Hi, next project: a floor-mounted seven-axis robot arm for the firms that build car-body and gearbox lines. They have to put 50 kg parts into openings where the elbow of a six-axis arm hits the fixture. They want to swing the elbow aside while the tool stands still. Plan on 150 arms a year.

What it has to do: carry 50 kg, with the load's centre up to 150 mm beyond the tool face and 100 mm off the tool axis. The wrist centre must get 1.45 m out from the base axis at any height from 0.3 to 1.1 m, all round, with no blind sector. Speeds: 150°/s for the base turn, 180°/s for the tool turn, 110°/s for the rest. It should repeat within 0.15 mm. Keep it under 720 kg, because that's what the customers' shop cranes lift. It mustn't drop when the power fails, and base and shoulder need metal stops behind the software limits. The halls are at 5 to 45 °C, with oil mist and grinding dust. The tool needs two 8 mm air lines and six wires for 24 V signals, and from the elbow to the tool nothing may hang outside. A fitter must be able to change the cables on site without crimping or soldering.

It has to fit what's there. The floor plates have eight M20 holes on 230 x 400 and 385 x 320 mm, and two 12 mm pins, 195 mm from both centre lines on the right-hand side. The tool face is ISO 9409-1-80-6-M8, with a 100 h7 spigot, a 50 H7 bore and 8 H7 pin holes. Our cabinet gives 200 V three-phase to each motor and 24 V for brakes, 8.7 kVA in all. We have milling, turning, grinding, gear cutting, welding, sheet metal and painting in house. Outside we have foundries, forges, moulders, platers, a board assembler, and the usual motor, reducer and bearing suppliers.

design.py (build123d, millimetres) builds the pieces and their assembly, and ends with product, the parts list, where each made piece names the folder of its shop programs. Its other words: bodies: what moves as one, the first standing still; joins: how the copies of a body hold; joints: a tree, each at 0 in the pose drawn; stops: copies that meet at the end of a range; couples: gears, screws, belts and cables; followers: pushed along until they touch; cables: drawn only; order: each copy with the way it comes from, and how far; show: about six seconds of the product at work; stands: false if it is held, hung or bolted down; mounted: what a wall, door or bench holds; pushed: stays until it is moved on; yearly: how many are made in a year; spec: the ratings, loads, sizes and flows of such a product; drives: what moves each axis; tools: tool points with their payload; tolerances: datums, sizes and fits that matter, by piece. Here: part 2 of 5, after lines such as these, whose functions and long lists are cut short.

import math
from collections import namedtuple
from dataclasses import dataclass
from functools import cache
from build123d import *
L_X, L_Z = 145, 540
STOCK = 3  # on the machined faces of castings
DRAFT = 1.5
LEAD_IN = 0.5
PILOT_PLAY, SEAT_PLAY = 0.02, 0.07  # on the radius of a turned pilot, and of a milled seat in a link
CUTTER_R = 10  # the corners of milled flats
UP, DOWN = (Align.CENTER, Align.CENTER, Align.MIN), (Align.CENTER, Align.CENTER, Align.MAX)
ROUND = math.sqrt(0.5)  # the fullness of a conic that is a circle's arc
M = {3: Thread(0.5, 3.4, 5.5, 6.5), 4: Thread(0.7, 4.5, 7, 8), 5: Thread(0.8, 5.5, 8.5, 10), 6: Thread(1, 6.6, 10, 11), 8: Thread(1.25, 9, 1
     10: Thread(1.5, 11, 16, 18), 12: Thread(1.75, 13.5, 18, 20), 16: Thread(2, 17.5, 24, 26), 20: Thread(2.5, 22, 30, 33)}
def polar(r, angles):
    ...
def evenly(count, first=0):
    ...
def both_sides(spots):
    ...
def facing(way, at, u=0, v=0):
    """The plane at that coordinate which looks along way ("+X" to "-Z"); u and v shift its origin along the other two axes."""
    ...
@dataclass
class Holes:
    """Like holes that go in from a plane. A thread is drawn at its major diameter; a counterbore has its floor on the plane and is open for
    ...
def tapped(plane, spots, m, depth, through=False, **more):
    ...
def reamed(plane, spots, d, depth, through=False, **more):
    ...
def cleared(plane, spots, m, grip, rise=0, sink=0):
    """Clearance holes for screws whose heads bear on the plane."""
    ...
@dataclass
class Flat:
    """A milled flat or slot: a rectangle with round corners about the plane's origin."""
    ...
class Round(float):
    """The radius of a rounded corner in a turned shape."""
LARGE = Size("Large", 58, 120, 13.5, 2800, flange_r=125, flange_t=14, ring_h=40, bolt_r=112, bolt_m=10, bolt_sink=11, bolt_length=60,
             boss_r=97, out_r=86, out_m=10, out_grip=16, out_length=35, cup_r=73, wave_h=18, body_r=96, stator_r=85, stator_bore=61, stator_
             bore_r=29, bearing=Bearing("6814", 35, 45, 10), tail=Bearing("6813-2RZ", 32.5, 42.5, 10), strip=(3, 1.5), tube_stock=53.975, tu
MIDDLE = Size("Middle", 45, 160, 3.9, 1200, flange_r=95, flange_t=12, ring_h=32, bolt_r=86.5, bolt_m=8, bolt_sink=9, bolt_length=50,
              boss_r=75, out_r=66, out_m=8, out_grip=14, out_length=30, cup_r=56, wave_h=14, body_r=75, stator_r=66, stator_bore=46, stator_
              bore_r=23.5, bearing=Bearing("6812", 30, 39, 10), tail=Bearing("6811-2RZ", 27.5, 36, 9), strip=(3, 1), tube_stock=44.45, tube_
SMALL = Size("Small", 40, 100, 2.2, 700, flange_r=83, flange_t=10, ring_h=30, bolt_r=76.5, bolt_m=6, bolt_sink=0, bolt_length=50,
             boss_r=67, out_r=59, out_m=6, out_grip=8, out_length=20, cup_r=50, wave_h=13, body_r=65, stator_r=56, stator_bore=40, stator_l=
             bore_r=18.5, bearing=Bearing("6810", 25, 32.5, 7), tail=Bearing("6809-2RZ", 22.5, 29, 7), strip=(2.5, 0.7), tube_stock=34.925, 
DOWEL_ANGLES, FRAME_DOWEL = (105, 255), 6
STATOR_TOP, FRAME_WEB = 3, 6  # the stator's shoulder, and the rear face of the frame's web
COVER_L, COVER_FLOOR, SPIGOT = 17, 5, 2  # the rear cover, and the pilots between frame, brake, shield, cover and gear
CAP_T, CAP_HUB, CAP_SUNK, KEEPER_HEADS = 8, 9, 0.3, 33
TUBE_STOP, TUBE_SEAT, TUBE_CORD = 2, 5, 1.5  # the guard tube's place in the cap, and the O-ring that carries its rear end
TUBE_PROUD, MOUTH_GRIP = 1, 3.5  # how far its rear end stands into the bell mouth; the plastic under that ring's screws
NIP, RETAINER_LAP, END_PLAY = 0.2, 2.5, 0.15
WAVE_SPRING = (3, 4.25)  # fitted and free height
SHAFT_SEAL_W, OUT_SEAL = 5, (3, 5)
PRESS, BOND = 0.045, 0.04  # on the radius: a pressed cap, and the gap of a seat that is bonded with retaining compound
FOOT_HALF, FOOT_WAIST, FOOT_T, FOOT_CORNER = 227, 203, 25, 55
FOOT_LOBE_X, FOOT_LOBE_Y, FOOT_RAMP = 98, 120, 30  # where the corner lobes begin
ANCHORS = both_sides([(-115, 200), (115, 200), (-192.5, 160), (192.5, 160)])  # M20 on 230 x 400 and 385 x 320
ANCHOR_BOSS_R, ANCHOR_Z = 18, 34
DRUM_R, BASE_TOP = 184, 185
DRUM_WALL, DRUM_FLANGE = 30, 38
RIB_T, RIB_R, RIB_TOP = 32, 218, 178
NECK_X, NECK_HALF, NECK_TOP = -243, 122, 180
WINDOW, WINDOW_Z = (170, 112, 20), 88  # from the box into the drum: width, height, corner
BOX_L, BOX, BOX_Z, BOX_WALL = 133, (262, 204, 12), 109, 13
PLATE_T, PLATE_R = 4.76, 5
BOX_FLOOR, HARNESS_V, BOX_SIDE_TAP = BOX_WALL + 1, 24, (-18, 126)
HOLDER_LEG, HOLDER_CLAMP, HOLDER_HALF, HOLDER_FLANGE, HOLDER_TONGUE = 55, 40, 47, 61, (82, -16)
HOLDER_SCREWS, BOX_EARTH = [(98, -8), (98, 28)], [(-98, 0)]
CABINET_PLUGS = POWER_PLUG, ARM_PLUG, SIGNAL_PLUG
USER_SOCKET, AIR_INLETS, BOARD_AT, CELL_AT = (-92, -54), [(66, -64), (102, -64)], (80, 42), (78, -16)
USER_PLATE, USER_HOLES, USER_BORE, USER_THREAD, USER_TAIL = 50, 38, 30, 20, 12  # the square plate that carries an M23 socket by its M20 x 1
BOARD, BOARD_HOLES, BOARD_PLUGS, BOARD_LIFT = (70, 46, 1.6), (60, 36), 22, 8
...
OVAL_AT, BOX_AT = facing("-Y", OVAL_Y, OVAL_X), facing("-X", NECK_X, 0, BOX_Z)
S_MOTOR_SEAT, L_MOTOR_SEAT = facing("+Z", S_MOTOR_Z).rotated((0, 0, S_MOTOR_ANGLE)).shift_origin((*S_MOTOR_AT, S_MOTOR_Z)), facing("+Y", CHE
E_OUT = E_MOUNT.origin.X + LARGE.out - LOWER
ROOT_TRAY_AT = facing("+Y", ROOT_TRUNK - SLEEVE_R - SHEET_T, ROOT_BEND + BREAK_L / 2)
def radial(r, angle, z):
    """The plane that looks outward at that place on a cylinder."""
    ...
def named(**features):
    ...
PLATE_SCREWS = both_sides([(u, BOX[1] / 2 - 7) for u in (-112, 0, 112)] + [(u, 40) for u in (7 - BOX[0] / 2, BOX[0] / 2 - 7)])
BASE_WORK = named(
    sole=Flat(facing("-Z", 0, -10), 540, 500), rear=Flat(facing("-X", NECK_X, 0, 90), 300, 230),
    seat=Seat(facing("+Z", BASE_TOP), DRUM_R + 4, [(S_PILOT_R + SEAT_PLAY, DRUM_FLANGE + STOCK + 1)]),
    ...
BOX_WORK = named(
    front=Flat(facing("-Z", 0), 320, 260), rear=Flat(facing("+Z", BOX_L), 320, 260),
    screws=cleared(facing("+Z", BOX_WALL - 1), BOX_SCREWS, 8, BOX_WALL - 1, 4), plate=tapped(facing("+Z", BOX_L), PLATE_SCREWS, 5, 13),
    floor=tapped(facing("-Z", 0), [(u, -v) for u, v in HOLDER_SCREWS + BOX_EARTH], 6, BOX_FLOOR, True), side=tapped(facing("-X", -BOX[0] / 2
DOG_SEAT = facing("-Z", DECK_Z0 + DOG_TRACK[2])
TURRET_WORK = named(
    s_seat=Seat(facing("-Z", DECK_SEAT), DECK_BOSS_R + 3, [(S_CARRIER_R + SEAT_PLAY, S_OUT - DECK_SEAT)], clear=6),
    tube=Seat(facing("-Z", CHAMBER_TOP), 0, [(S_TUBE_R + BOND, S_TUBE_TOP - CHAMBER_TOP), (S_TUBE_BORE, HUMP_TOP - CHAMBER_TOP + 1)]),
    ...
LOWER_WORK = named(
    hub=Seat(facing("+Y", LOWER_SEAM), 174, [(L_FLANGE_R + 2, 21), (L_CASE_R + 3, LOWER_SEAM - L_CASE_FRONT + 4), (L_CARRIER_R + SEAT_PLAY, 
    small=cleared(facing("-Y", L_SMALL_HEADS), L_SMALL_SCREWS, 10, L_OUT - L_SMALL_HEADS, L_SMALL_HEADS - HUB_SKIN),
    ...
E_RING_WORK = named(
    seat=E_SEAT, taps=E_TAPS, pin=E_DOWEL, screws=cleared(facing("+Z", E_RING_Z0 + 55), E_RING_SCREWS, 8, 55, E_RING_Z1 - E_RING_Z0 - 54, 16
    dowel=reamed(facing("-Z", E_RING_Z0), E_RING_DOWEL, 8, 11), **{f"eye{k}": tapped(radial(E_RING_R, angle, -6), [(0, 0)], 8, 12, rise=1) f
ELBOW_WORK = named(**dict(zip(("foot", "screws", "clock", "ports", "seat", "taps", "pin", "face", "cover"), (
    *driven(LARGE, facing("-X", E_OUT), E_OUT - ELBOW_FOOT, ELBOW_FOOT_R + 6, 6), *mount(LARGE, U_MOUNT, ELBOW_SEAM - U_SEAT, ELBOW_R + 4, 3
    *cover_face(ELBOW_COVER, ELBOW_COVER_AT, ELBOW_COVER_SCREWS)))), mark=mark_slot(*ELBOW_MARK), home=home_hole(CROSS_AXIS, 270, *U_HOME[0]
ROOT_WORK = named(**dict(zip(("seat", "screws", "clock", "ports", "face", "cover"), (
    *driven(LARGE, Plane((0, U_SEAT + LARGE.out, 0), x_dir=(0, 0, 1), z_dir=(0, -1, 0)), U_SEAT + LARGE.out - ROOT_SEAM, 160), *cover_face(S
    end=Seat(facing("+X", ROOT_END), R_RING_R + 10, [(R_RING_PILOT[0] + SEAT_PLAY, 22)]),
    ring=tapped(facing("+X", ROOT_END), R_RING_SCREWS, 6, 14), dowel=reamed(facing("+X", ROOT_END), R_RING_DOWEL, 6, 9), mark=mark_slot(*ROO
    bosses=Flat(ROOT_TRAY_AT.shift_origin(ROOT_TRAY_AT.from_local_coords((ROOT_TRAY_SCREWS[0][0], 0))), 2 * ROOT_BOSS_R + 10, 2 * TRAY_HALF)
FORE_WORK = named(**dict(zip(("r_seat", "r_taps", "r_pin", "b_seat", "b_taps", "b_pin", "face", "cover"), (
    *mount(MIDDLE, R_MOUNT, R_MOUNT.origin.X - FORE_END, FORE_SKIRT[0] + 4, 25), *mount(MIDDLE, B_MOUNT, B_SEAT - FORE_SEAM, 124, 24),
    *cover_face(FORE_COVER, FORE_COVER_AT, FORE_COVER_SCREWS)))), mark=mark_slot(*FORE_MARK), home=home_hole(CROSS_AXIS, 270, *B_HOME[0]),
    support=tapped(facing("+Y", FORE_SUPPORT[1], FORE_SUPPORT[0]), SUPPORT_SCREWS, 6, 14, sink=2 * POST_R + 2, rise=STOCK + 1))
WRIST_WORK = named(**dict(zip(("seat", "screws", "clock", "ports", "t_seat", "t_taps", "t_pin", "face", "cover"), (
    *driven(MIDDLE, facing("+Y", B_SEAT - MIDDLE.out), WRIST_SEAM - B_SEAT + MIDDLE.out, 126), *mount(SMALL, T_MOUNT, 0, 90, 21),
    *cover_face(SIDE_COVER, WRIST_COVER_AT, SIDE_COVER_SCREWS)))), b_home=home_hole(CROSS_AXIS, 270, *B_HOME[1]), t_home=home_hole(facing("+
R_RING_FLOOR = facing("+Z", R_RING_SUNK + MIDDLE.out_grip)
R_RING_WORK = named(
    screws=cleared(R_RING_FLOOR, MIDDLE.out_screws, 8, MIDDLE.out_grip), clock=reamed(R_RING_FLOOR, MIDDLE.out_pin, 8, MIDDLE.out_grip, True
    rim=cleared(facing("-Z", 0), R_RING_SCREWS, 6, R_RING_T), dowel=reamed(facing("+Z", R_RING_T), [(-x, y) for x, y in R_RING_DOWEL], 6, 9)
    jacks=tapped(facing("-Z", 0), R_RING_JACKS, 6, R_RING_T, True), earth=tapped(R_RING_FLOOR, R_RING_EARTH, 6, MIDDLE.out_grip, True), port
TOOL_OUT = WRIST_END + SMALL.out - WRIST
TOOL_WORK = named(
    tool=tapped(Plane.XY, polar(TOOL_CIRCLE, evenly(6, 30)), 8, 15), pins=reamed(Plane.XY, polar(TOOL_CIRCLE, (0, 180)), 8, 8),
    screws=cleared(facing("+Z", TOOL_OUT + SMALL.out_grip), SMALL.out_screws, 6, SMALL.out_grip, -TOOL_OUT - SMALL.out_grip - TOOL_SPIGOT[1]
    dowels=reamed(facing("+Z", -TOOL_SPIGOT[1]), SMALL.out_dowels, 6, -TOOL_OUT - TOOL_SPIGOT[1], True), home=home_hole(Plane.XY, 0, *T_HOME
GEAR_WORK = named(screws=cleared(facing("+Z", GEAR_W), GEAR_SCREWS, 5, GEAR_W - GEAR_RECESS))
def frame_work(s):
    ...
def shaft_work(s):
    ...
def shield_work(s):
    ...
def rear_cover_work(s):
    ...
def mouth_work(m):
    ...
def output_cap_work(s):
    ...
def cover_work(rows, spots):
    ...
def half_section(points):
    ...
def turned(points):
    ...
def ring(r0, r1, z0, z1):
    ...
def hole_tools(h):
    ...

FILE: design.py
def seat_tool(seat):
    points, z = [(0, seat.clear)] + ([(seat.face, seat.clear), (seat.face, 0)] if seat.face else []), 0
    for k, (r, depth) in enumerate(seat.steps):
        if k == seat.pilot:
            points += [(r + LEAD_IN, seat.clear)] * (len(points) == 1) + [(r + LEAD_IN, z), (r, z - LEAD_IN)]
        else:
            points.append((r, z if len(points) > 1 else seat.clear))
        z = -depth
        points.append((r, z))
    return turned(points + [(0, z)]).moved(seat.plane.location)


def flat_tool(flat):
    with BuildPart() as tool:
        with BuildSketch(flat.plane):
            if flat.corner < flat.width / 2:
                RectangleRounded(flat.length, flat.width, flat.corner)
            else:
                SlotOverall(flat.length, flat.width)
        extrude(amount=20)
    return tool.part


def machine(work):
    """Takes the flats, seats and holes off the part that is being built."""
    for feature in work:
        if not isinstance(feature, Holes):
            add(flat_tool(feature) if isinstance(feature, Flat) else seat_tool(feature), mode=Mode.SUBTRACT)
    add([tool for feature in work if isinstance(feature, Holes) for tool in hole_tools(feature)], mode=Mode.SUBTRACT)


def even(rows, count):
    """Rows at even steps, on curves that pass through the given ones and never overshoot them."""
    steps = [math.hypot(b[0] - a[0], max(abs(v - u) for u, v in zip(a[1:5], b[1:5]))) for a, b in zip(rows, rows[1:])]
    rates = [[(v - u) / h for u, v in zip(a, b)] for a, b, h in zip(rows, rows[1:], steps)]
    slopes = [rates[0], *([2 * p * q / (p + q) if p * q > 0 else 0 for p, q in zip(a, b)] for a, b in zip(rates, rates[1:])), rates[-1]]
    out = []
    for i in range(count):
        s, k = i * sum(steps) / (count - 1), 0
        while k < len(steps) - 1 and s > steps[k]:
            s, k = s - steps[k], k + 1
        t, h = s / steps[k], steps[k]
        out.append([(1 + 2 * t) * (1 - t) ** 2 * a + t * (1 - t) ** 2 * h * p + t * t * (3 - 2 * t) * b + t * t * (t - 1) * h * q
                    for a, b, p, q in zip(rows[k], rows[k + 1], slopes[k], slopes[k + 1])])
    return out


def link_section(x, y0, y1, crest, half, near, far, sides=(1, -1)):
    """A link's section: four conics, which lean in from the parting plane z = 0 by the draft."""
    edges = []
    for side in sides:
        for y, full in ((y0, near), (y1, far)):
            lean = math.copysign(half * math.tan(math.radians(DRAFT)) * max(0, 1 - ROUND / full), crest - y)
            edges.append(Edge.make_bezier((x, y, 0), (x, y + lean, side * half), (x, crest, side * half), weights=[1, full, 1]))
    if len(sides) == 1:
        edges.append(Edge.make_line((x, y0, 0), (x, y1, 0)))
    return Face(Wire(edges))


def link_body(rows, barrel=True, count=30):
    """The loft through the rows; with barrel, its first section is swung round the joint's axis to close it."""
    with BuildPart() as body:
        loft([link_section(*row) for row in even(rows, count)])
        if barrel:
            revolve(link_section(*rows[0], sides=(-1 if rows[1][0] > 0 else 1,)), Axis.Y, 180)
    return body.part


def keyhole(r, end, half, corner, draft=DRAFT):
    """An outline that is round about the joint and has a tail along +x, whose end leans back from the parting by the draft."""
    with BuildSketch() as sketch:
        with BuildLine():
            angle = 1.6 * math.atan2(r - half, end - corner)
            back = end - (half - corner) * math.tan(math.radians(draft))
            shoulder, neck = (r * math.sin(angle), r * math.cos(angle)), (back - corner, half)
            for side in (1, -1):
                a, b = (shoulder[0], side * shoulder[1]), (neck[0], side * neck[1])
                Spline(a, b, tangents=[(math.cos(angle), -side * math.sin(angle)), (1, 0)])
                TangentArc(b, (back, side * (half - corner)), tangent=(1, 0))
            Polyline((back, half - corner), *[(end, 0)] * bool(draft), (back, corner - half))
            ThreePointArc(shoulder, (-r, 0), (shoulder[0], -shoulder[1]))
        make_face()
    return sketch.face()


def rim_body(rows, plane, levels):
    """A cover's outline, lofted through levels of (height over its rim, how much it has grown there)."""
    with BuildPart() as rim:
        loft([plane.offset(z) * keyhole(*(size + grow for size in rows[0][1:])) for z, grow in levels], ruled=True)
    return rim.part


def dome(rows, wall=0, below=STOCK):
    """A cover's outside or, with a wall, the room under it."""
    rows = [(-below, *rows[0][1:])] + rows[1:]
    with BuildPart() as body:
        sections = []
        for z, *sizes in even(rows, 28):
            up = max(z, 0) / rows[-1][0]
            sections.append(Plane.XY.offset(z - wall * up ** 2) * keyhole(*(size - wall * math.sqrt(max(0, 1 - up ** 3)) for size in sizes), draft=0))
        loft(sections)
    return body.part


def mark_pad(x, y):
    with BuildPart() as pad:
        with BuildSketch(facing("-Y", y - MARK_PAD[2], x)):
            RectangleRounded(*MARK_PAD[:2], 3)
        extrude(amount=-MARK_PAD[2] - 5, taper=-12)
    return pad.part


def gear_outline(teeth):
    """An involute spur gear of 20 degrees, with a tooth on +x."""
    pitch = MODULE * teeth / 2
    base, root, tip = pitch * math.cos(math.radians(20)), pitch - 1.25 * MODULE, pitch + MODULE
    involute = lambda r: math.degrees(math.sqrt(max((r / base) ** 2 - 1, 0)) - math.acos(min(base / r, 1)))
    flank = [(r, 90 / teeth - math.degrees(BACKLASH / 2 / pitch) + involute(pitch) - involute(r)) for r in (root + (tip - root) * k / 5 for k in range(6))]
    with BuildSketch() as gear:
        with BuildLine():
            for middle in evenly(teeth):
                rising, falling = ([polar(r, [middle + side * half])[0] for r, half in flank] for side in (-1, 1))
                Spline(rising)
                RadiusArc(rising[-1], falling[-1], -tip)
                Spline(falling)
                RadiusArc(falling[0], polar(root, [middle + 360 / teeth - flank[0][1]])[0], -root)
        make_face()
    return gear.sketch


# ================================================================ castings: the skin as it leaves the sand, the room that the core forms, the piece
@cache
def base_skin():
    with BuildPart() as ribs:
        with BuildSketch(Plane.XY.offset(-STOCK)):
            with PolarLocations(RIB_R - 30, 4, 45):
                RectangleRounded(62, RIB_T + 4, 11)
        extrude(amount=RIB_TOP + STOCK, taper=1.1)
        fillet(edges().group_by(Axis.Z)[-1], 4)
    with BuildPart() as base:
        with Locations((0, 0, -STOCK)):
            Cone(DRUM_R + 4.5, DRUM_R, BASE_TOP + 2 * STOCK, align=UP)
        add(ribs.part)
        fillet([edge for edge in edges(Select.NEW) if edge.center().Z > 0], 5)
        with BuildSketch(Plane.XY.offset(-STOCK)):
            RectangleRounded(2 * FOOT_HALF, 2 * FOOT_HALF, FOOT_CORNER)
            for turn, lobe in ((0, FOOT_LOBE_X), (90, FOOT_LOBE_Y), (180, FOOT_LOBE_X), (270, FOOT_LOBE_Y)):
                Polygon((-lobe, FOOT_HALF), (FOOT_RAMP - lobe, FOOT_WAIST), (lobe - FOOT_RAMP, FOOT_WAIST), (lobe, FOOT_HALF), align=None, rotation=turn, mode=Mode.SUBTRACT)
            fillet([v for v in vertices() if min(abs(v.X), abs(v.Y)) <= FOOT_LOBE_Y + 1], 25)
        extrude(amount=FOOT_T + STOCK, taper=DRAFT)
        fillet(edges(Select.NEW), 10)
        with BuildSketch(Plane.XY.offset(-STOCK)):
            with Locations((NECK_X - 2 * STOCK + 0.3, 0)):
                RectangleRounded(150, 2 * NECK_HALF + 8, 9, align=(Align.MIN, Align.CENTER))
        extrude(amount=NECK_TOP + STOCK, taper=1.1)
        with Locations(*[(x, y, FOOT_T - 1) for x, y in ANCHORS]):
            Cone(ANCHOR_BOSS_R + 1, ANCHOR_BOSS_R, ANCHOR_Z + 3 - FOOT_T, align=UP)
    return base.part


@cache
def base_room():
    inside, ceiling = DRUM_R - DRUM_WALL, BASE_TOP - DRUM_FLANGE
    with BuildPart() as room:
        revolve(half_section([(0, -2 * STOCK), (inside + 4, -2 * STOCK), (inside + 1, ceiling - 18), (S_PILOT_R - 2, ceiling), (0, ceiling)]), Axis.Z)
        with BuildSketch(facing("+X", NECK_X - 20, 0, WINDOW_Z)):
            RectangleRounded(*WINDOW)
        extrude(amount=-NECK_X - 80, taper=DRAFT)
    return room.part


def make_base():
    with BuildPart() as base:
        add(base_skin())
        add(base_room(), mode=Mode.SUBTRACT)
        machine(BASE_WORK)
    return base.part


@cache
def box_skin():
    with BuildPart() as box:
        with BuildSketch(Plane.XY.offset(BOX_L + STOCK)):
            RectangleRounded(*BOX)
        extrude(amount=-BOX_L - 2 * STOCK, taper=1)
    return box.part


@cache
def box_room():
    with BuildPart() as room:
        with BuildSketch(Plane.XY.offset(BOX_L + 2 * STOCK)):
            RectangleRounded(BOX[0] - 2 * BOX_WALL, BOX[1] - 2 * BOX_WALL, 14)
        extrude(amount=BOX_FLOOR - BOX_L - 2 * STOCK, taper=1)
        fillet(edges().group_by(Axis.Z)[0], 5)
        with BuildSketch(facing("+Z", BOX_WALL + 2, 0, BOX_Z - WINDOW_Z)):
            RectangleRounded(*WINDOW)
        extrude(amount=-BOX_WALL - 2 - 2 * STOCK, taper=2)
    return room.part


def make_connector_box():
    with BuildPart() as box:
        add(box_skin())
        add(box_room(), mode=Mode.SUBTRACT)
        machine(BOX_WORK)
    return box.part

@cache
def cheek_skin():
    with BuildPart() as cheek:
        for y, r, flank in CHEEK_ROWS:
            with BuildSketch(facing("-Y", y)):
                with BuildLine():
                    top = CenterArc((L_X, L_Z), r, 10, 195)
                    Spline(top @ 0, *flank, tangents=[-(top % 0), (0, -1)])
                    Spline(top @ 1, *CHEEK_HEEL, tangents=[top % 1, (-0.3, -1)])
                    Line(flank[-1], CHEEK_HEEL[-1])
                make_face()
        loft()
        with BuildSketch(facing("-Y", CHEEK_FACE + CHEEK_WEB)):
            Polygon(*CHEEK_POCKET, align=None)
            with Locations((L_X, L_Z)):
                Circle(CHEEK_RING, mode=Mode.SUBTRACT)
            with Locations((GUSSET_X[1], L_Z)):
                Rectangle(GUSSET_T, 2 * L_Z, mode=Mode.SUBTRACT)
        extrude(amount=-120, mode=Mode.SUBTRACT)
        with BuildSketch(facing("-Y", STOP_Y[1])):
            Polygon(*STOP_LUG, align=None)
            fillet(vertices().group_by(Axis.X)[-1].sort_by(Axis.Y)[-1], 5)
        with BuildSketch(facing("-Y", STOP_Y[1], L_X, L_Z).rotated((0, REAR_STOP - 90, 0))):
            with Locations((0, REAR_RIB_W / 2)):
                Polygon(*REAR_LUG, align=None)
            fillet(vertices().sort_by(Axis.X)[-2], 5)
        extrude(amount=STOP_Y[1] - STOP_Y[0])
        for x in GUSSET_X:
            with BuildSketch(facing("+X", x)):
                Polygon(*GUSSET, align=None)
            extrude(amount=GUSSET_T / 2, both=True)
    return cheek.part


@cache
def deck_skin():
    with BuildPart() as hump:
        with BuildSketch(Plane.XY.offset(DECK_Z0)):
            with Locations(HUMP_AT):
                RectangleRounded(*HUMP)
            with GridLocations(2 * PAD_X, 2 * (PAD_Y + 2 * STOCK - 0.5 - 65), 2, 2):
                RectangleRounded(PAD_W, 130, 9)
            fillet([v for v in vertices() if abs(abs(abs(v.X) - PAD_X) - PAD_W / 2) < 0.01 and abs(v.Y) < PAD_Y - 10], 12)
        extrude(amount=HUMP_TOP - DECK_Z0, taper=2.5)
        fillet(edges().group_by(Axis.Z)[-1], 5)
    with BuildPart() as deck:
        with BuildSketch(Plane.XY.offset(DECK_Z0)):
            Circle(DECK_R)
            with Locations(*polar(EAR_AT, (EAR_ANGLE, -EAR_ANGLE))):
                Circle(EAR_R)
            fillet([v for v in vertices() if abs(math.hypot(v.X, v.Y) - DECK_R) < 0.01 and abs(v.Y) > 1], 25)
        extrude(amount=DECK_Z1 - DECK_Z0, taper=3)
        fillet(edges().group_by(Axis.Z)[-1], 3)
        add(hump.part)
        with BuildSketch(facing("+Z", DECK_Z1 - 1, *SIDE_PAD[:2])):
            RectangleRounded(SIDE_PAD[2], 20, 3, align=(Align.CENTER, Align.MIN))
        extrude(amount=SIDE_PAD[3] - DECK_Z1 + 1, taper=DRAFT)
        with Locations((0, 0, DECK_Z0)):
            Cone(DECK_BOSS_R - 3, DECK_BOSS_R, DECK_Z0 - DECK_SEAT + STOCK, align=DOWN)
        with BuildSketch(S_MOTOR_SEAT.offset(DECK_Z1 - 1 - S_MOTOR_Z)):
            RectangleRounded(S_MOTOR.flange + 10, S_MOTOR.flange + 10, 14)
        with BuildSketch(facing("+Z", DECK_Z1 - 1, *BRACKET_PAD[:2])):
            RectangleRounded(BRACKET_PAD[2] + 4, BRACKET_PAD[3] + 4, 10)
        extrude(amount=S_MOTOR_Z + STOCK - DECK_Z1 + 1, taper=2)
    return deck.part


@cache
def gear_room():
    with BuildPart() as room:
        revolve(half_section([(0, DECK_SEAT - 6), (CHAMBER_R + 2, DECK_SEAT - 6), (CHAMBER_R - 1, CHAMBER_TOP, 4), (0, CHAMBER_TOP)]), Axis.Z)
        r0, r1, top = DECK_GROOVE
        for start, arc in DECK_GROOVE_ARCS:
            revolve(half_section([(r0, DECK_SEAT - 6), (r1, DECK_SEAT - 6), (r1 - 1.5, top, 3), (r0 + 1.5, top, 3)]).rotate(Axis.Z, start), Axis.Z, arc)
        with Locations((*S_MOTOR_AT, POCKET_Z)):
            Cone(POCKET_R, POCKET_R + 3, S_MOTOR_Z + 6 - POCKET_Z, align=UP)
    return room.part


@cache
def grease_room():
    with BuildPart() as room:
        with Locations(facing("+Y", L_REAR - 10, L_X, L_Z)):
            Cone(L_CHAMBER[0] + 10, L_CHAMBER[0], L_CHAMBER[1] - L_REAR + 10, align=UP)
    return room.part


def make_turret():
    with BuildPart() as turret:
        add([deck_skin(), cheek_skin()])
        add([gear_room(), grease_room()], mode=Mode.SUBTRACT)
        add(ring(*DOG_TRACK[:2], DECK_SEAT, DOG_SEAT.origin.Z), mode=Mode.SUBTRACT)
        machine(TURRET_WORK)
    return turret.part


@cache
def lower_arm_skin():
    with BuildPart() as neck:
        add(link_body(NECK_ROWS, barrel=False, count=20))
        for lean in (DRAFT, -DRAFT):
            split(bisect_by=facing("+X", NECK_ROWS[0][0] + 0.3).rotated((0, lean, 0)))
    with BuildPart() as arm:
        add(link_body(LOWER_ROWS))
        add(neck.part)
        fillet(edges(Select.NEW), LOWER_BLEND)
        with BuildSketch():
            Polygon(*REAR_RIB, align=None)
            fillet(vertices(), 5)
        extrude(amount=REAR_RIB_W / 2, both=True, taper=2 * DRAFT)
        for y, grow in ((OVAL_Y - STOCK, 1), (OVAL_Y + 8, 4), (OVAL_Y + 20, 9), (OVAL_Y + 45, 12)):
            with BuildSketch(facing("-Y", y, OVAL_X)):
                SlotCenterToCenter(OVAL_STRAIGHT, 2 * (OVAL_R + grow))
        loft()
        with BuildSketch(facing("+X", -HUB_FLAT_L / 2)):
            Polygon(HUB_FLAT[::-1], (HUB_FLAT[1] + 2, -180), (-200, -180), (-200, HUB_FLAT[0]), align=None)
        extrude(amount=HUB_FLAT_L, taper=-2, mode=Mode.SUBTRACT)
    return arm.part


@cache
def lower_arm_room():
    with BuildPart() as room:
        add(link_body(LOWER_ROOM, barrel=False, count=16))
        add(turned(HUB_WALL).moved(facing("+Y", 0).location), mode=Mode.SUBTRACT)
        with Locations((ARM_BRACKET_SCREWS[0][0], OVAL_Y, 0)):  # under the bracket's screws
            Box(30, 48, 90, mode=Mode.SUBTRACT)
        add(link_body(NECK_ROOM, barrel=False, count=16))
        with BuildSketch(OVAL_AT.offset(2 * STOCK)):
            SlotCenterToCenter(OVAL_STRAIGHT, 2 * (OVAL_R - OVAL_RIM))
        extrude(amount=-55, taper=DRAFT)
    return room.part


def make_lower_arm():
    with BuildPart() as arm:
        add(lower_arm_skin())
        add(lower_arm_room(), mode=Mode.SUBTRACT)
        machine(LOWER_WORK)
    return arm.part


@cache
def e_ring_skin():
    pilot_r, pilot_h = E_RING_PILOT
    return turned([(0, E_RING_Z0 - pilot_h), (pilot_r + STOCK - 1, E_RING_Z0 - pilot_h), (pilot_r + STOCK, E_RING_Z0 - STOCK), (E_RING_R + 0.5, E_RING_Z0 - STOCK), (E_RING_R - 1, E_RING_Z1, 1.5), (0, E_RING_Z1)])


def make_e_ring():
    with BuildPart() as housing:
        add(e_ring_skin())
        add(ring(E_RING_PILOT[0], E_RING_R + 5, E_RING_Z0 - 10, E_RING_Z0), mode=Mode.SUBTRACT)
        machine(E_RING_WORK)
    return housing.part


@cache
def elbow_skin():
    with BuildPart() as elbow:
        loft([ELBOW_COVER_AT.offset(ELBOW_FACE - y) * keyhole(*sizes) for y, *sizes in even(ELBOW_ROWS, 10)])
        split(bisect_by=facing("+X", ELBOW_FOOT + 8))
        for lean in (DRAFT, -DRAFT):
            split(bisect_by=facing("-Y", ELBOW_ROWS[-1][0] - 0.5).rotated((lean, 0, 0)))
        with Locations(facing("+Y", ELBOW_SEAM - 12)):
            Cylinder(ELBOW_R, 12 + STOCK, align=UP)
        top = ELBOW_FOOT + ELBOW_FOOT_T
        add(link_body(ELBOW_FLARE, barrel=False, count=14))
        add(turned([(0, ELBOW_FOOT - STOCK), (ELBOW_FOOT_R, ELBOW_FOOT - STOCK), (ELBOW_FOOT_R, top - 1), (0, top + 3)]).moved(facing("+X", 0).location))
        add(mark_pad(*ELBOW_MARK))
        for u, v in LARGE.out_screws:  # pockets for the two screws beside the neck
            if 0 < u < LARGE.out_r / 2:
                with BuildSketch(facing("+X", E_OUT + LARGE.out_grip + STOCK - 0.5, u + 5, 1.13 * v).rotated((0, math.copysign(DRAFT, -v), 0))):
                    RectangleRounded(32, 44, 10)
                extrude(amount=70, taper=-4, mode=Mode.SUBTRACT)
    return elbow.part


@cache
def elbow_room():
    with BuildPart() as room:
        loft([ELBOW_COVER_AT.offset(ELBOW_FACE - y) * keyhole(*sizes) for y, *sizes in ELBOW_ROOM])
        for y, start, end, half in ELBOW_NECK_ROOM:
            with BuildSketch(facing("-Y", y, -(start + end) / 2)):
                RectangleRounded(end - start - 1, 2 * half - 2, 26)
        loft()
        with Locations(facing("+X", E_OUT + LARGE.out_grip + STOCK + 1)):
            Cone(52, 18, 42, align=UP)
        add(rim_body(ELBOW_COVER, ELBOW_COVER_AT, ((2 * STOCK, -COVER_RIM), (-22, -COVER_RIM - 1))))
    return room.part


def make_elbow_support():
    with BuildPart() as elbow:
        add(elbow_skin())
        add(elbow_room(), mode=Mode.SUBTRACT)
        machine(ELBOW_WORK)
    return elbow.part


@cache
def root_skin():
    with BuildPart() as root:
        add(link_body(ROOT_ROWS))
        add(rim_body(SIDE_COVER, ROOT_COVER_AT, ((STOCK, 1), (-55, 6))))
        collar = ROOT_END - ROOT_COLLAR
        add(turned([(0, collar - 8), (R_RING_R - 16, collar - 8), (R_RING_R, collar), (R_RING_R, ROOT_END + STOCK - 0.5), (0, ROOT_END + STOCK - 0.5)]).moved(facing("+X", 0).location))
        add(mark_pad(*ROOT_MARK))
    return root.part


@cache
def root_room():
    with BuildPart() as room:
        add(link_body(ROOT_ROOM, count=20))
        add(rim_body(SIDE_COVER, ROOT_COVER_AT, ((2 * STOCK, -COVER_RIM), (-45, -COVER_RIM - 1))))
        with Locations(ROOT_TRAY_AT.offset(STOCK)), Locations(*ROOT_TRAY_SCREWS):
            Cone(ROOT_BOSS_R + 2, ROOT_BOSS_R, 24, align=DOWN, mode=Mode.SUBTRACT)
    return room.part


def make_upper_arm_root():
    with BuildPart() as root:
        add(root_skin())
        add(root_room(), mode=Mode.SUBTRACT)
        machine(ROOT_WORK)
    return root.part


@cache
def forearm_skin():
    skirt_r, skirt_end = FORE_SKIRT
    with BuildPart() as forearm:
        add(link_body(FORE_ROWS))
        add(rim_body(FORE_COVER, FORE_COVER_AT, ((STOCK, 1), (-45, 3))))
        add(turned([(0, FORE_END - STOCK - 3), (skirt_r, FORE_END - STOCK), (skirt_r, skirt_end), (skirt_r - 5, skirt_end + 8), (0, skirt_end + 8)]).moved(facing("+X", 0).location))
        add(mark_pad(*FORE_MARK))
    return forearm.part


@cache
def forearm_room():
    with BuildPart() as room:
        add(link_body(FORE_ROOM, count=20))
        add(rim_body(FORE_COVER, FORE_COVER_AT, ((2 * STOCK, -COVER_RIM), (-36, -COVER_RIM - 1))))
        with Locations(FORE_WORK.support.plane.offset(STOCK)), Locations(*SUPPORT_SCREWS):
            Cone(FORE_BOSS_R + 3, FORE_BOSS_R, 30, align=DOWN, mode=Mode.SUBTRACT)
    return room.part


def make_forearm():
    with BuildPart() as forearm:
        add(forearm_skin())
        add(forearm_room(), mode=Mode.SUBTRACT)
        machine(FORE_WORK)
    return forearm.part


@cache
def wrist_skin():
    with BuildPart() as wrist:
        add(link_body(WRIST_ROWS))
        add(rim_body(SIDE_COVER, WRIST_COVER_AT, ((STOCK, 1), (-42, 1.5), (-62, -9))))
    return wrist.part


@cache
def wrist_room():
    with BuildPart() as room:
        add(link_body(WRIST_ROOM, count=20))
        add(rim_body(SIDE_COVER, WRIST_COVER_AT, ((2 * STOCK, -COVER_RIM), (-31, -COVER_RIM - 2))))
    return room.part


def make_wrist_housing():
    with BuildPart() as wrist:
        add(wrist_skin())
        add(wrist_room(), mode=Mode.SUBTRACT)
        machine(WRIST_WORK)
    return wrist.part


@cache
def elbow_cover_skin():
    low, high, width = FIN_LINE
    end = lambda y: (-low - (high - low) * math.cos(math.pi / 2 * min(1, abs(y) / width)) ** 2, y)
    edges = [-130, *(FIN_PITCH * (k - FINS // 2) + side * FIN_T / 2 for k in range(FINS) for side in (-1, 1)), 130]
    with BuildPart() as grooves:
        with BuildSketch(Plane.XY.offset(10)):
            for y0, y1 in zip(edges[::2], edges[1::2]):
                Polygon((-140, y0), end(y0), end(y1), (-140, y1), align=None)
        extrude(amount=35, taper=-2)
        add(dome(ELBOW_COVER, FIN_DEPTH), mode=Mode.SUBTRACT)
    with BuildPart() as cover:
        add(dome(ELBOW_COVER))
        add(grooves.part, mode=Mode.SUBTRACT)
    return cover.part


def cover_room(rows, screws, finned=False):
    with BuildPart() as room:
        add(dome(rows, COVER_WALL, 2 * STOCK))
        if finned:  # the wall is thicker under the grooves
            with BuildPart(mode=Mode.SUBTRACT):
                with Locations((2, 0, 0)):
                    Box(150, 300, 120, align=(Align.MAX, Align.CENTER, Align.CENTER))
                add(dome(rows, COVER_WALL + FIN_DEPTH - 1, 3 * STOCK), mode=Mode.SUBTRACT)
        with Locations(*[(x, y, -3 * STOCK) for x, y in screws]):
            Cone(COVER_BOSS, COVER_BOSS + 2, 60, align=UP, mode=Mode.SUBTRACT)
    return room.part


def cast_cover(skin, rows, screws, finned=False):
    with BuildPart() as cover:
        add(skin)
        add(cover_room(rows, screws, finned), mode=Mode.SUBTRACT)
        machine(cover_work(rows, screws))
    return cover.part


def make_elbow_cover():
    return cast_cover(elbow_cover_skin(), ELBOW_COVER, ELBOW_COVER_SCREWS, finned=True)


def make_side_cover():
    return cast_cover(dome(SIDE_COVER), SIDE_COVER, SIDE_COVER_SCREWS)


def make_forearm_cover():
    return cast_cover(dome(FORE_COVER), FORE_COVER, FORE_COVER_SCREWS)


# ================================================================ turned pieces: (radius, z) corners, a third number is a chamfer or a round
def frame_profile(s):
    c, seat, land_r = LEAD_IN, s.bearing.seat, s.track_r + 2.5
    return [(land_r, s.land, 0.3), (land_r, s.bearing_z, 0.3), (seat, s.bearing_z), (seat, s.nose, c), (s.nose_r, s.nose, c), (s.nose_r, s.flange_t + SPIGOT),
            (s.boss_r - PILOT_PLAY, s.flange_t + SPIGOT, c), (s.boss_r - PILOT_PLAY, s.flange_t), (s.flange_r, s.flange_t, c), (s.flange_r, 0, c), (s.body_r, 0), (s.body_r, -12),
            (s.body_r - 1, -15), (s.body_r - 1, s.rear, c), (s.stator_r, s.rear, c), (s.stator_r, STATOR_TOP), (s.stator_r - 3, STATOR_TOP), (s.stator_r - 3, FRAME_WEB), (s.seal_r, FRAME_WEB, c), (s.seal_r, s.land)]


def shaft_profile(s):
    """Each seat is a step wider than the one before it, so that nothing is pushed over another's seat."""
    c, r, front, tail = LEAD_IN, s.shaft_r, s.bearing.journal, s.tail.journal
    return [(s.bore_r, s.tail_end, c), (s.bore_r, s.shaft_end, c), (s.wave_r, s.shaft_end, c), (s.wave_r, s.bearing_top), (front, s.bearing_top - 1), (front, s.bearing_z), (s.track_r, s.bearing_z, 1), (s.track_r, 1),
            (r + 5, 1, c), (r + 5, s.collar), (r + 7, s.collar, c), (r + 7, s.collar - 3, c), (r, s.collar - 3), (r, s.hub_end, c), (tail, s.hub_end), (tail, s.tail_z + 1), (s.encoder_r, s.tail_z), (s.encoder_r, s.tail_end, c)]


def shield_profile(s):
    """The wall between brake and encoder, which carries the rear bearing."""
    c, hub, rim, floor = LEAD_IN, s.shield_r - PILOT_PLAY, s.shield_back + SPIGOT, s.tail_z - WAVE_SPRING[0]
    return [(s.encoder_r + 1, s.shield_back, c), (s.encoder_r + 1, floor, c), (s.tail.seat, floor), (s.tail.seat, s.hub_end - 1, c), (hub, s.hub_end - 1, c), (hub, s.brake_back),
            (s.body_r - 1, s.brake_back, c), (s.body_r - 1, rim, c), (s.stator_r, rim), (s.stator_r, s.shield_back, c)]


def rear_cover_profile(s):
    c, bore, rim = LEAD_IN, s.tube_r + 0.15, s.shield_back + SPIGOT
    return [(bore, s.back, 0.3), (bore, s.back + COVER_FLOOR, c), (s.stator_r + PILOT_PLAY, s.back + COVER_FLOOR), (s.stator_r + PILOT_PLAY, rim, c), (s.body_r - 1, rim, c), (s.body_r - 1, s.back, 0.8)]


def rear_cover_groove(s):
    """For the O-ring round the guard tube: from and to a radius, from and to a height."""
    return s.tube_r, s.tube_r + 1.25, s.back + COVER_FLOOR / 2 - 1, s.back + COVER_FLOOR / 2 + 1


def output_cap_profile(s):
    c, z0, z1, stop = LEAD_IN, s.out - CAP_T, s.out + CAP_HUB, s.out + CAP_HUB - TUBE_STOP
    return [(s.seal_r, z0, c), (s.seal_r, z0 + SHAFT_SEAL_W), (s.track_r + 1.5, z0 + SHAFT_SEAL_W), (s.track_r + 1.5, stop - TUBE_SEAT), (s.tube_r + BOND, stop - TUBE_SEAT, c), (s.tube_r + BOND, stop),
            (s.tube_bore, stop), (s.tube_bore, z1, 1), (s.hub_r, z1, c), (s.hub_r, s.out - CAP_SUNK), (s.cap_r + PRESS, s.out - CAP_SUNK, 0.3), (s.cap_r + PRESS, z0, c)]


def tube_profile(stock, r, bore, z0, z1, seat, tail=0):
    """A guard tube: as drawn by the mill over most of its length, with a turned seat at its upper end and, with a tail, at its lower end too."""
    lower = [(stock / 2, z0 + tail + 2), (r, z0 + tail), (r, z0, 0.8)] if tail else [(stock / 2, z0, LEAD_IN)]
    return [(bore, z0, 0.8), (bore, z1, 0.3), (r, z1, LEAD_IN), (r, z1 - seat), (stock / 2, z1 - seat - 2), *lower]


def guard_tube_profile(s):
    return tube_profile(s.tube_stock, s.tube_r, s.tube_bore, s.back - TUBE_PROUD, s.out + CAP_HUB - TUBE_STOP, TUBE_SEAT + 2, COVER_FLOOR + 3)


def mouth_profile(m):
    """The bell mouth is narrower than its tube, so that the lines lie on its round and never on the tube's edge."""
    bore, recess, deep, t = m.tube_bore - 1, m.tube_r + 0.5, TUBE_PROUD + 0.5, m.round + 2
    return [(recess, 0), (recess, deep), (bore, deep), (bore, t, Round(m.round)), (m.r, t, 1), (m.r, 0, LEAD_IN)]


S_TUBE_PROFILE = tube_profile(S_TUBE_STOCK, S_TUBE_R, S_TUBE_BORE, S_BOTTOM - TUBE_PROUD, S_TUBE_TOP, 18)
R_RING_PROFILE = [(MIDDLE.hub_r + 1, R_RING_SUNK, LEAD_IN), (MIDDLE.hub_r + 1, R_RING_FLOOR.origin.Z, 1), (R_RING_POCKET, R_RING_FLOOR.origin.Z), (R_RING_POCKET, R_RING_T + R_RING_PILOT[1], LEAD_IN),
                  (R_RING_PILOT[0], R_RING_T + R_RING_PILOT[1], LEAD_IN), (R_RING_PILOT[0], R_RING_T), (R_RING_R, R_RING_T, 1), (R_RING_R, 0, 1),
                  (MIDDLE.boss_r + PILOT_PLAY, 0, LEAD_IN), (MIDDLE.boss_r + PILOT_PLAY, R_RING_SUNK)]
TOOL_BACK = -TOOL_SPIGOT[1] - TOOL_DISC[1]

TOOL_PROFILE = [(SMALL.hub_r + 1, TOOL_OUT, LEAD_IN), (SMALL.hub_r + 1, TOOL_OUT + CAP_HUB + 0.5), (TOOL_BORE, TOOL_OUT + CAP_HUB + 0.5, LEAD_IN),
                (TOOL_BORE, 0, 1), (TOOL_SPIGOT[0], 0, 1), (TOOL_SPIGOT[0], -TOOL_SPIGOT[1]), (TOOL_DISC[0], -TOOL_SPIGOT[1], 1),
                (TOOL_DISC[0], TOOL_BACK, LEAD_IN), (SMALL.boss_r + PILOT_PLAY, TOOL_BACK, LEAD_IN), (SMALL.boss_r + PILOT_PLAY, TOOL_OUT)]
GEAR_TIP, PINION_TIP, PINION_HUB = MODULE * (GEAR_TEETH / 2 + 1), MODULE * (PINION_TEETH / 2 + 1), 24
GEAR_PROFILE = [(S_SLEEVE[0], GEAR_RECESS, LEAD_IN), (S_SLEEVE[0], GEAR_W, LEAD_IN), (GEAR_TIP, GEAR_W, LEAD_IN), (GEAR_TIP, 0, LEAD_IN),
                (S_SLEEVE[1] + PILOT_PLAY, 0, LEAD_IN), (S_SLEEVE[1] + PILOT_PLAY, GEAR_RECESS)]
PINION_PROFILE = [(S_MOTOR.shaft_r + 0.01, 0, LEAD_IN), (S_MOTOR.shaft_r + 0.01, PINION_L, LEAD_IN), (PINION_HUB, PINION_L, 1), (PINION_HUB, PINION_W), (PINION_TIP, PINION_W, LEAD_IN), (PINION_TIP, 0, LEAD_IN)]
WASHER_T = 4
WASHER_PROFILE = [(M[8].clear / 2, 0), (M[8].clear / 2, WASHER_T), (19.05, WASHER_T, LEAD_IN), (19.05, 0, LEAD_IN)]
KEYWAY_TO = S_MOTOR.shaft_r + 3.3


def lathed(profile, work=(), groove=None):
    with BuildPart() as part:
        revolve(half_section(profile), Axis.Z)
        if groove:
            add(ring(*groove), mode=Mode.SUBTRACT)
        if work:
            machine(work)
    return part.part


def make_frame(s):
    return lathed(frame_profile(s), frame_work(s))


def make_shaft(s):
    return lathed(shaft_profile(s), shaft_work(s))


def make_bearing_shield(s):
    return lathed(shield_profile(s), shield_work(s))


def make_rear_cover(s):
    return lathed(rear_cover_profile(s), rear_cover_work(s), rear_cover_groove(s))


def make_output_cap(s):
    return lathed(output_cap_profile(s), output_cap_work(s))


def make_guard_tube(s):
    return lathed(guard_tube_profile(s))


def make_s_guard_tube():
    return lathed(S_TUBE_PROFILE)


def make_bell_mouth(m):
    return lathed(mouth_profile(m), mouth_work(m))


def make_r_ring():
    return lathed(R_RING_PROFILE, R_RING_WORK)


def make_tool_flange():
    return lathed(TOOL_PROFILE, TOOL_WORK)


def make_end_washer():
    return lathed(WASHER_PROFILE)


def make_centre_gear():
    with BuildPart() as gear:
        revolve(half_section(GEAR_PROFILE), Axis.Z)
        machine(GEAR_WORK)
        extrude(gear_outline(GEAR_TEETH), GEAR_W, mode=Mode.INTERSECT)
    return gear.part


def make_pinion():
    with BuildPart() as pinion:
        revolve(half_section(PINION_PROFILE), Axis.Z)
        extrude(gear_outline(PINION_TEETH), PINION_L, mode=Mode.INTERSECT)
        Box(KEYWAY_TO, S_MOTOR.key[0], PINION_L, align=(Align.MIN, Align.CENTER, Align.MIN), mode=Mode.SUBTRACT)
    return pinion.part


# ================================================================ sheet pieces
def square(size, at=(0, 0)):
    u, v = size if isinstance(size, tuple) else (size, size)
    return [(at[0] + a * u / 2, at[1] + b * v / 2) for a in (-1, 1) for b in (-1, 1)]


OVAL_WORK = named(sockets=tapped(facing("+Z", PLATE_T), square(USER_HOLES, (OVAL_SOCKET, 0)), 4, PLATE_T, True), vent=tapped(facing("+Z", PLATE_T), [(OVAL_VENT, 0)], 4, PLATE_T, True))
PLATE_WORK = named(
    plugs=tapped(facing("+Z", PLATE_T), [spot for plug in CABINET_PLUGS for spot in square(plug.screws, plug.at)], 4, PLATE_T, True),
    socket=tapped(facing("+Z", PLATE_T), square(USER_HOLES, USER_SOCKET), 4, PLATE_T, True), air=tapped(facing("+Z", PLATE_T), AIR_INLETS, 22, PLATE_T, True, pitch=1.5),
    board=tapped(facing("+Z", PLATE_T), square(BOARD_HOLES, BOARD_AT), 3, PLATE_T, True), cell=tapped(facing("+Z", PLATE_T), [(CELL_AT[0] + u, CELL_AT[1]) for u in (-34, 34)], 3, PLATE_T, True))
BRACKET_AT, ARM_BRACKET_H = facing("+X", LOOP_X - SLEEVE_R - PLATE_T, 0, S_MOTOR_Z), OVAL_Y - LOOP_Y - SLEEVE_R
HOLDER_AT = facing("-Z", BOX_FLOOR + SHEET_T, SLEEVE_R, HARNESS_V)
HOLDER_OUTLINE = [(HOLDER_FLANGE, -HOLDER_HALF), (HOLDER_FLANGE, HOLDER_TONGUE[1]), HOLDER_TONGUE, (HOLDER_TONGUE[0], HOLDER_HALF)]
HOLDER_HOLES = [(u - SLEEVE_R, HARNESS_V - v) for u, v in HOLDER_SCREWS]
# The holes for clinch nuts, from the side on which the nuts sit
BRACKET_NUTS = Holes(facing("-Z", 0), [(y + u, S_MOTOR_Z - LOOP_Z - v) for y, spots in ((BRACKET_SADDLE, SADDLE_HOLES), (BRACKET_CLIP, CLIP_HOLE)) for u, v in spots], CLINCH_HOLE, PLATE_T, through=True)
ARM_BRACKET_NUTS = Holes(facing("-Z", ARM_BRACKET_H - SHEET_T, ARM_CLAMP_X), SADDLE_HOLES, CLINCH_HOLE, SHEET_T, through=True)
HOLDER_NUTS = Holes(facing("+X", SHEET_T, 0, HOLDER_CLAMP), [(v, u) for u, v in SADDLE_HOLES], CLINCH_HOLE, SHEET_T, through=True)
TRAY_HOLES, TRAY_END = BREAK_HOLES + [(TRAY_CLAMP, v) for _, v in SADDLE_HOLES], TRAY_CLAMP + CLAMP_W / 2
ROOT_TRAY_NUTS = Holes(facing("-Z", 0), TRAY_HOLES, CLINCH_HOLE, SHEET_T, through=True)
ARM_TRAY_NUTS = Holes(facing("+Z", SHEET_T, ARM_TRAY_X), TRAY_HOLES, CLINCH_HOLE, SHEET_T, through=True)
ARM_TRAY_LEG_NUTS = Holes(facing("+X", SHEET_T), [(v, u) for u, v in ARM_TRAY_SCREWS], CLINCH_HOLE, SHEET_T, through=True)
ARM_TRAY_NOTCH = 14  # it runs on so far into the tray
OVAL_TRAY_SCREWS = [(OVAL_FITTING - SLEEVE_R - u, v) for u, v in ARM_TRAY_SCREWS]
DOG_H = DOG_SEAT.origin.Z - DOG_BOTTOM
DOG_WORK = named(screws=cleared(facing("-Y", -DOG_WINGS[1], 0, DOG_T / 2), [(y, 0) for _, y in DOG_SCREWS], 10, DOG_WINGS[1]))
GUIDE_WINDOW = (SLIDER_POST + 1, SLIDER_BAR + 2 * SLIDER_TRAVEL)
GUIDE_WORK = named(pocket=Flat(facing("-Z", GUIDE_POCKET), SLIDER_BAR + 2 * SLIDER_PLAY, GUIDE_WINDOW[1] + 2 * GUIDE_CORNER, GUIDE_CORNER), screws=cleared(facing("-Z", 0), GUIDE_SCREWS, 12, GUIDE[2]))
SLIDER_WORK = named(**{name: Flat(facing(way, side * SLIDER_POST / 2, 0, GUIDE_POCKET - 2 * SLIDER_PLAY + SLIDER_H / 2), SLIDER_BAR + 2 * CUTTER_R, SLIDER_H)
                       for name, way, side in (("front", "+X", 1), ("rear", "-X", -1))})


def oval_plate_blank():
    with BuildSketch() as blank:
        SlotCenterToCenter(OVAL_STRAIGHT, 2 * OVAL_R)
        with Locations(*OVAL_SCREWS, *OVAL_TRAY_SCREWS):
            Circle(M[6].clear / 2, mode=Mode.SUBTRACT)
        with Locations((OVAL_SOCKET, 0)):
            Circle(USER_BORE / 2, mode=Mode.SUBTRACT)
        with Locations((OVAL_FITTING, 0)):
            Circle(FITTING_THREAD / 2 + 0.25, mode=Mode.SUBTRACT)
    return blank.sketch


def make_oval_plate():
    with BuildPart() as plate:
        extrude(oval_plate_blank(), PLATE_T)
        machine(OVAL_WORK)
    return plate.part


def connector_plate_blank():
    with BuildSketch() as blank:
        RectangleRounded(*BOX)
        with Locations(*PLATE_SCREWS):
            Circle(M[5].clear / 2, mode=Mode.SUBTRACT)
        for plug in CABINET_PLUGS:
            with Locations(plug.at):
                RectangleRounded(*plug.cutout, 2.5, mode=Mode.SUBTRACT)
        with Locations(USER_SOCKET):
            Circle(USER_BORE / 2, mode=Mode.SUBTRACT)
    return blank.sketch


def make_connector_plate():
    with BuildPart() as plate:
        extrude(connector_plate_blank(), PLATE_T)
        machine(PLATE_WORK)
    return plate.part


def user_plate_blank():
    with BuildSketch() as blank:
        RectangleRounded(USER_PLATE, USER_PLATE, 3)
        Circle(USER_THREAD / 2 + 0.25, mode=Mode.SUBTRACT)
        with Locations(*square(USER_HOLES)):
            Circle(M[4].clear / 2, mode=Mode.SUBTRACT)
    return blank.sketch


def make_user_plate():
    with BuildPart() as plate:
        extrude(user_plate_blank(), SHEET_T)
    return plate.part


def harness_support_blank():
    (reach, half), r = SUPPORT_SCREWS[0], SUPPORT_R + SUPPORT_RIM
    with BuildSketch() as blank:
        Polygon(*both_sides([(reach + SUPPORT_RIM, half + SUPPORT_RIM)])[::-1], (reach - 2 * SUPPORT_RIM, half + SUPPORT_RIM), (0, r), (-r, r), (-r, -r), (0, -r), (reach - 2 * SUPPORT_RIM, -half - SUPPORT_RIM), align=None)
        fillet(vertices().group_by(Axis.X)[0], 20)
        fillet([v for v in vertices() if v.X > -1], SUPPORT_RIM)
        Circle(SUPPORT_R, mode=Mode.SUBTRACT)
        Rectangle(2 * r, SUPPORT_GAP, align=(Align.MAX, Align.CENTER), mode=Mode.SUBTRACT)
        fillet([v for v in vertices() if abs(abs(v.Y) - SUPPORT_GAP / 2) < 0.01], 1.5)
        with Locations(*SUPPORT_SCREWS):
            Circle(M[6].clear / 2, mode=Mode.SUBTRACT)
    return blank.sketch


def make_harness_support():
    with BuildPart() as support:
        extrude(harness_support_blank(), SHEET_T)
    return support.part


def retainer_blank(s):
    with BuildSketch() as blank:
        Circle(s.nose_r)
        Circle(s.bearing.r - RETAINER_LAP, mode=Mode.SUBTRACT)
        with Locations(*s.retainer_screws):
            Circle(M[3].clear / 2, mode=Mode.SUBTRACT)
    return blank.sketch


def make_bearing_retainer(s):
    with BuildPart() as retainer:
        extrude(retainer_blank(s), SHEET_T)
    return retainer.part


def root_tray_blank():
    with BuildSketch() as blank:
        with Locations((TRAY_CLAMP / 2, 0)):
            RectangleRounded(TRAY_CLAMP + CLAMP_W, 2 * TRAY_HALF, TRAY_CORNER)
        with Locations(*TRAY_HOLES):
            Circle(CLINCH_HOLE / 2, mode=Mode.SUBTRACT)
        with Locations(*ROOT_TRAY_SCREWS):
            Circle(M[6].clear / 2, mode=Mode.SUBTRACT)
    return blank.sketch


def make_root_tray():
    with BuildPart() as tray:
        extrude(root_tray_blank(), SHEET_T)
    return tray.part


def dog_blank():
    """A T that hangs from y = 0."""
    with BuildSketch() as blank:
        Rectangle(*DOG_WINGS, align=(Align.CENTER, Align.MAX))
        Rectangle(DOG_NOSE, DOG_H, align=(Align.CENTER, Align.MAX))
        fillet([v for v in vertices() if abs(v.X) < DOG_NOSE and abs(v.Y + DOG_WINGS[1]) < 0.01], 6)
        fillet(vertices().group_by(Axis.Y)[0], 2)
    return blank.sketch


def make_s_dog():
    with BuildPart() as dog:
        extrude(dog_blank(), DOG_T)
        machine(DOG_WORK)
    return dog.part


def flange_section(length, t, r):
    """A flange that is folded up at the origin, from a sheet that lies toward +x."""
    outer = r + t
    with BuildSketch() as section:
        with BuildLine():
            Polyline((0, outer), (0, length), (t, length), (t, outer))
            RadiusArc((t, outer), (outer, t), -r)
            Polyline((outer, t), (outer + 15, t), (outer + 15, 0), (outer, 0))
            RadiusArc((outer, 0), (0, outer), outer)
        make_face()
    return section.sketch


def make_cable_bracket():
    side_y, side_l, (side_0, side_1), (step_at, step_to) = BRACKET_SIDE
    floor_0, floor_1 = BRACKET_WALL[0][0], BRACKET_WALL[1][0]
    with BuildPart() as bracket:
        with BuildSketch():
            Polygon(*[(y, max(z, PLATE_R + PLATE_T)) for y, z in BRACKET_WALL], align=None)
        extrude(amount=PLATE_T)
        extrude(Plane.YZ.offset(floor_0) * flange_section(BRACKET_FLOOR, PLATE_T, PLATE_R), floor_1 - floor_0, dir=(1, 0, 0))
        extrude(Pos(side_y, side_0) * (Plane.XZ * flange_section(side_l, PLATE_T, PLATE_R)), side_1 - side_0, dir=(0, 1, 0))
        with Locations((side_y, step_to, step_at)):
            Box(PLATE_T, side_0 - step_to, side_l - step_at, align=Align.MIN)
        machine([BRACKET_NUTS, cleared(facing("+Y", PLATE_T), [(y, BRACKET_AT.origin.X - x) for x, y in BRACKET_SCREWS], 8, PLATE_T),
                 Holes(facing("+X", side_y + PLATE_T), [BRACKET_TIE_HOLE[:2]], BRACKET_TIE_HOLE[2], PLATE_T, through=True)])
    return bracket.part


def make_harness_holder():
    with BuildPart() as holder:
        extrude(Pos(0, -HOLDER_HALF) * (Plane.XZ * flange_section(HOLDER_LEG, SHEET_T, SHEET_R)), 2 * HOLDER_HALF, dir=(0, 1, 0))
        with BuildSketch():
            Polygon((SHEET_R + SHEET_T, HOLDER_HALF), (SHEET_R + SHEET_T, -HOLDER_HALF), *HOLDER_OUTLINE, align=None)
        extrude(amount=SHEET_T)
        machine([HOLDER_NUTS, cleared(facing("+Z", SHEET_T), HOLDER_HOLES, 6, SHEET_T)])
    return holder.part


def make_lower_arm_tray():
    """The harness lies on its face z = 0; two legs stand on the oval plate."""
    (leg, gap), end = ARM_TRAY_LEGS, ARM_TRAY_X + TRAY_END
    with BuildPart() as tray:
        extrude(Pos(0, -TRAY_HALF) * (Plane.XZ * flange_section(leg, SHEET_T, SHEET_R)), 2 * TRAY_HALF, dir=(0, 1, 0))
        with BuildSketch():
            with Locations((end, 0)):
                Rectangle(end - ARM_TRAY_NOTCH, 2 * TRAY_HALF, align=(Align.MAX, Align.CENTER))
            fillet(vertices().group_by(Axis.X)[-1], TRAY_CORNER)
        extrude(amount=SHEET_T)
        with BuildSketch():
            RectangleRounded(2 * ARM_TRAY_NOTCH, 2 * gap, TRAY_CORNER)
        extrude(amount=leg, mode=Mode.SUBTRACT)
        machine([ARM_TRAY_NUTS, ARM_TRAY_LEG_NUTS])
    return tray.part


def guide_blank():
    """The ends of its window stop the slider's post."""
    with BuildSketch() as blank:
        RectangleRounded(*GUIDE[:2], 8)
        RectangleRounded(*GUIDE_WINDOW, 0.5, mode=Mode.SUBTRACT)
    return blank.sketch


def make_s_stop_guide():
    with BuildPart() as guide:
        extrude(guide_blank(), GUIDE[2])
        machine(GUIDE_WORK)
    return guide.part


def make_s_stop_slider():
    """A square foot with a post."""
    with BuildPart() as slider:
        Box(SLIDER_BAR, SLIDER_BAR, SLIDER_H, align=UP)
        machine(SLIDER_WORK)
    return slider.part


def make_arm_bracket():
    low, web, high, width = ARM_BRACKET
    with BuildPart() as bracket:
        with BuildSketch(Plane.XZ):
            Polygon((high, 0), (high, SHEET_T), (web + SHEET_T, SHEET_T), (web + SHEET_T, ARM_BRACKET_H), (low, ARM_BRACKET_H), (low, ARM_BRACKET_H - SHEET_T), (web, ARM_BRACKET_H - SHEET_T), (web, 0), align=None)
            near = lambda *spots: [v for v in vertices() if any(math.dist((v.X, v.Y), spot) < 0.01 for spot in spots)]
            fillet(near((web + SHEET_T, SHEET_T), (web, ARM_BRACKET_H - SHEET_T)), SHEET_R)
            fillet(near((web, 0), (web + SHEET_T, ARM_BRACKET_H)), SHEET_R + SHEET_T)
        extrude(amount=width / 2, both=True)
        machine([ARM_BRACKET_NUTS, cleared(facing("+Z", SHEET_T), ARM_BRACKET_SCREWS, 6, SHEET_T)])
    return bracket.part


MARK_PLATE_WORK = [cleared(radial(LARGE.flange_r + SHEET_T, angle, sum(MARK_PLATE[2:]) / 2), [(0, 0)], 4, SHEET_T) for angle in MARK_SCREWS]


def make_mark_plate():
    """The fixed half of the E axis's home mark."""
    first, last, z0, z1 = MARK_PLATE
    r, tab, top = LARGE.flange_r, math.degrees(MARK_TAB[0] / LARGE.flange_r), MARK_TAB[1]
    with BuildPart() as plate:
        revolve(half_section([(r, z0), (r + SHEET_T, z0), (r + SHEET_T, top), (r, top)]).rotate(Axis.Z, first), Axis.Z, last - first)
        revolve(half_section([(r - 1, z1), (r + 5, z1), (r + 5, top + 1), (r - 1, top + 1)]).rotate(Axis.Z, 180 + tab / 2), Axis.Z, 360 - tab, mode=Mode.SUBTRACT)
        machine(MARK_PLATE_WORK)
    return plate.part


def make_battery_board():
    with BuildPart() as board:
        with BuildSketch():
            Rectangle(*BOARD[:2])
            with Locations(*square(BOARD_HOLES)):
                Circle(1.6, mode=Mode.SUBTRACT)
        extrude(amount=BOARD[2])
    return board.part


# ================================================================ bought parts, to their catalogue sizes
def flexspline_work(s):
    floor = facing("+Z", s.ring_top - s.bolt_sink)
    return named(bolts=cleared(floor, s.bolts, s.bolt_m, s.ring_h - s.bolt_sink, s.bolt_sink, M[s.bolt_m].head + 1), keepers=cleared(facing("+Z", KEEPER_HEADS), s.keepers, 5, KEEPER_HEADS - s.flange_t, s.ring_top - KEEPER_HEADS, 9),
                 dowel=reamed(facing("-Z", s.flange_t), [(x, -y) for x, y in s.gear_dowel], FRAME_DOWEL, FRAME_DOWEL + 1))


def mark_taps(s):
    return [tapped(holes.plane.offset(-SHEET_T), holes.spots, 4, 6) for holes in MARK_PLATE_WORK if s is LARGE]


def circular_work(s):
    return named(screws=tapped(facing("+Z", s.out), s.out_screws, s.out_m, s.out_length - s.out_grip + 3), dowels=reamed(facing("+Z", s.out), s.out_dowels, s.out_m, s.out_m))


def brake_work(s):
    back = facing("-Z", s.brake_back)
    return named(cover=cleared(back, s.cover_screws + s.earth, 4, s.brake_l), leads=Holes(back, s.lead_hole, s.lead + 3, s.brake_l, through=True))


def encoder_work(s):
    """The two set screws by which the disc's hub is phased and held."""
    return [tapped(radial(s.shaft_r + 2, angle, s.tail_end + 2.5), [(0, 0)], 3, s.shaft_r + 2 - s.encoder_r, True, rise=0.5) for angle in (90, 210)]


def rollers(r, z, size):
    """The line between the rings of a roller bearing."""
    return [(r, z - size), (r + size, z), (r, z + size)]


def make_flexspline(s):
    """The hat-shaped flexspline with the outer ring of the crossed roller bearing."""
    t, r, race = s.flange_t, s.boss_r + 0.1, rollers(s.boss_r + 0.1, s.flange_t + s.ring_h * 0.45, s.out_m / 2 + 1)
    return lathed([(s.cup_r - 1.2, t + SPIGOT + 0.5, 1), (s.cup_r - 1.2, s.wave_top), (s.cup_r, s.wave_top), (s.cup_r, t + 4), (r, t + 4), *race, (r, s.ring_top - OUT_SEAL[1]),
                   (s.boss_r + OUT_SEAL[0], s.ring_top - OUT_SEAL[1]), (s.boss_r + OUT_SEAL[0], s.ring_top), (s.flange_r, s.ring_top, 0.5), (s.flange_r, t, 0.5), (s.boss_r, t), (s.boss_r, t + SPIGOT + 0.5)], [*flexspline_work(s), *mark_taps(s)])


def make_circular_spline(s):
    """The circular spline, which is the bearing's inner ring."""
    teeth, race = s.wave_top - s.wave_h, rollers(s.boss_r, s.flange_t + s.ring_h * 0.45, s.out_m / 2 + 1)
    return lathed([(s.cup_r + 2, s.flange_t + 6), (s.boss_r, s.flange_t + 6), *race, (s.boss_r, s.out, 0.5), (s.cap_r, s.out), (s.cap_r, s.out - CAP_T), (s.cup_r + 0.1, s.out - CAP_T),
                   (s.cup_r + 0.1, teeth), (s.cup_r + 2, teeth - 2)], circular_work(s))
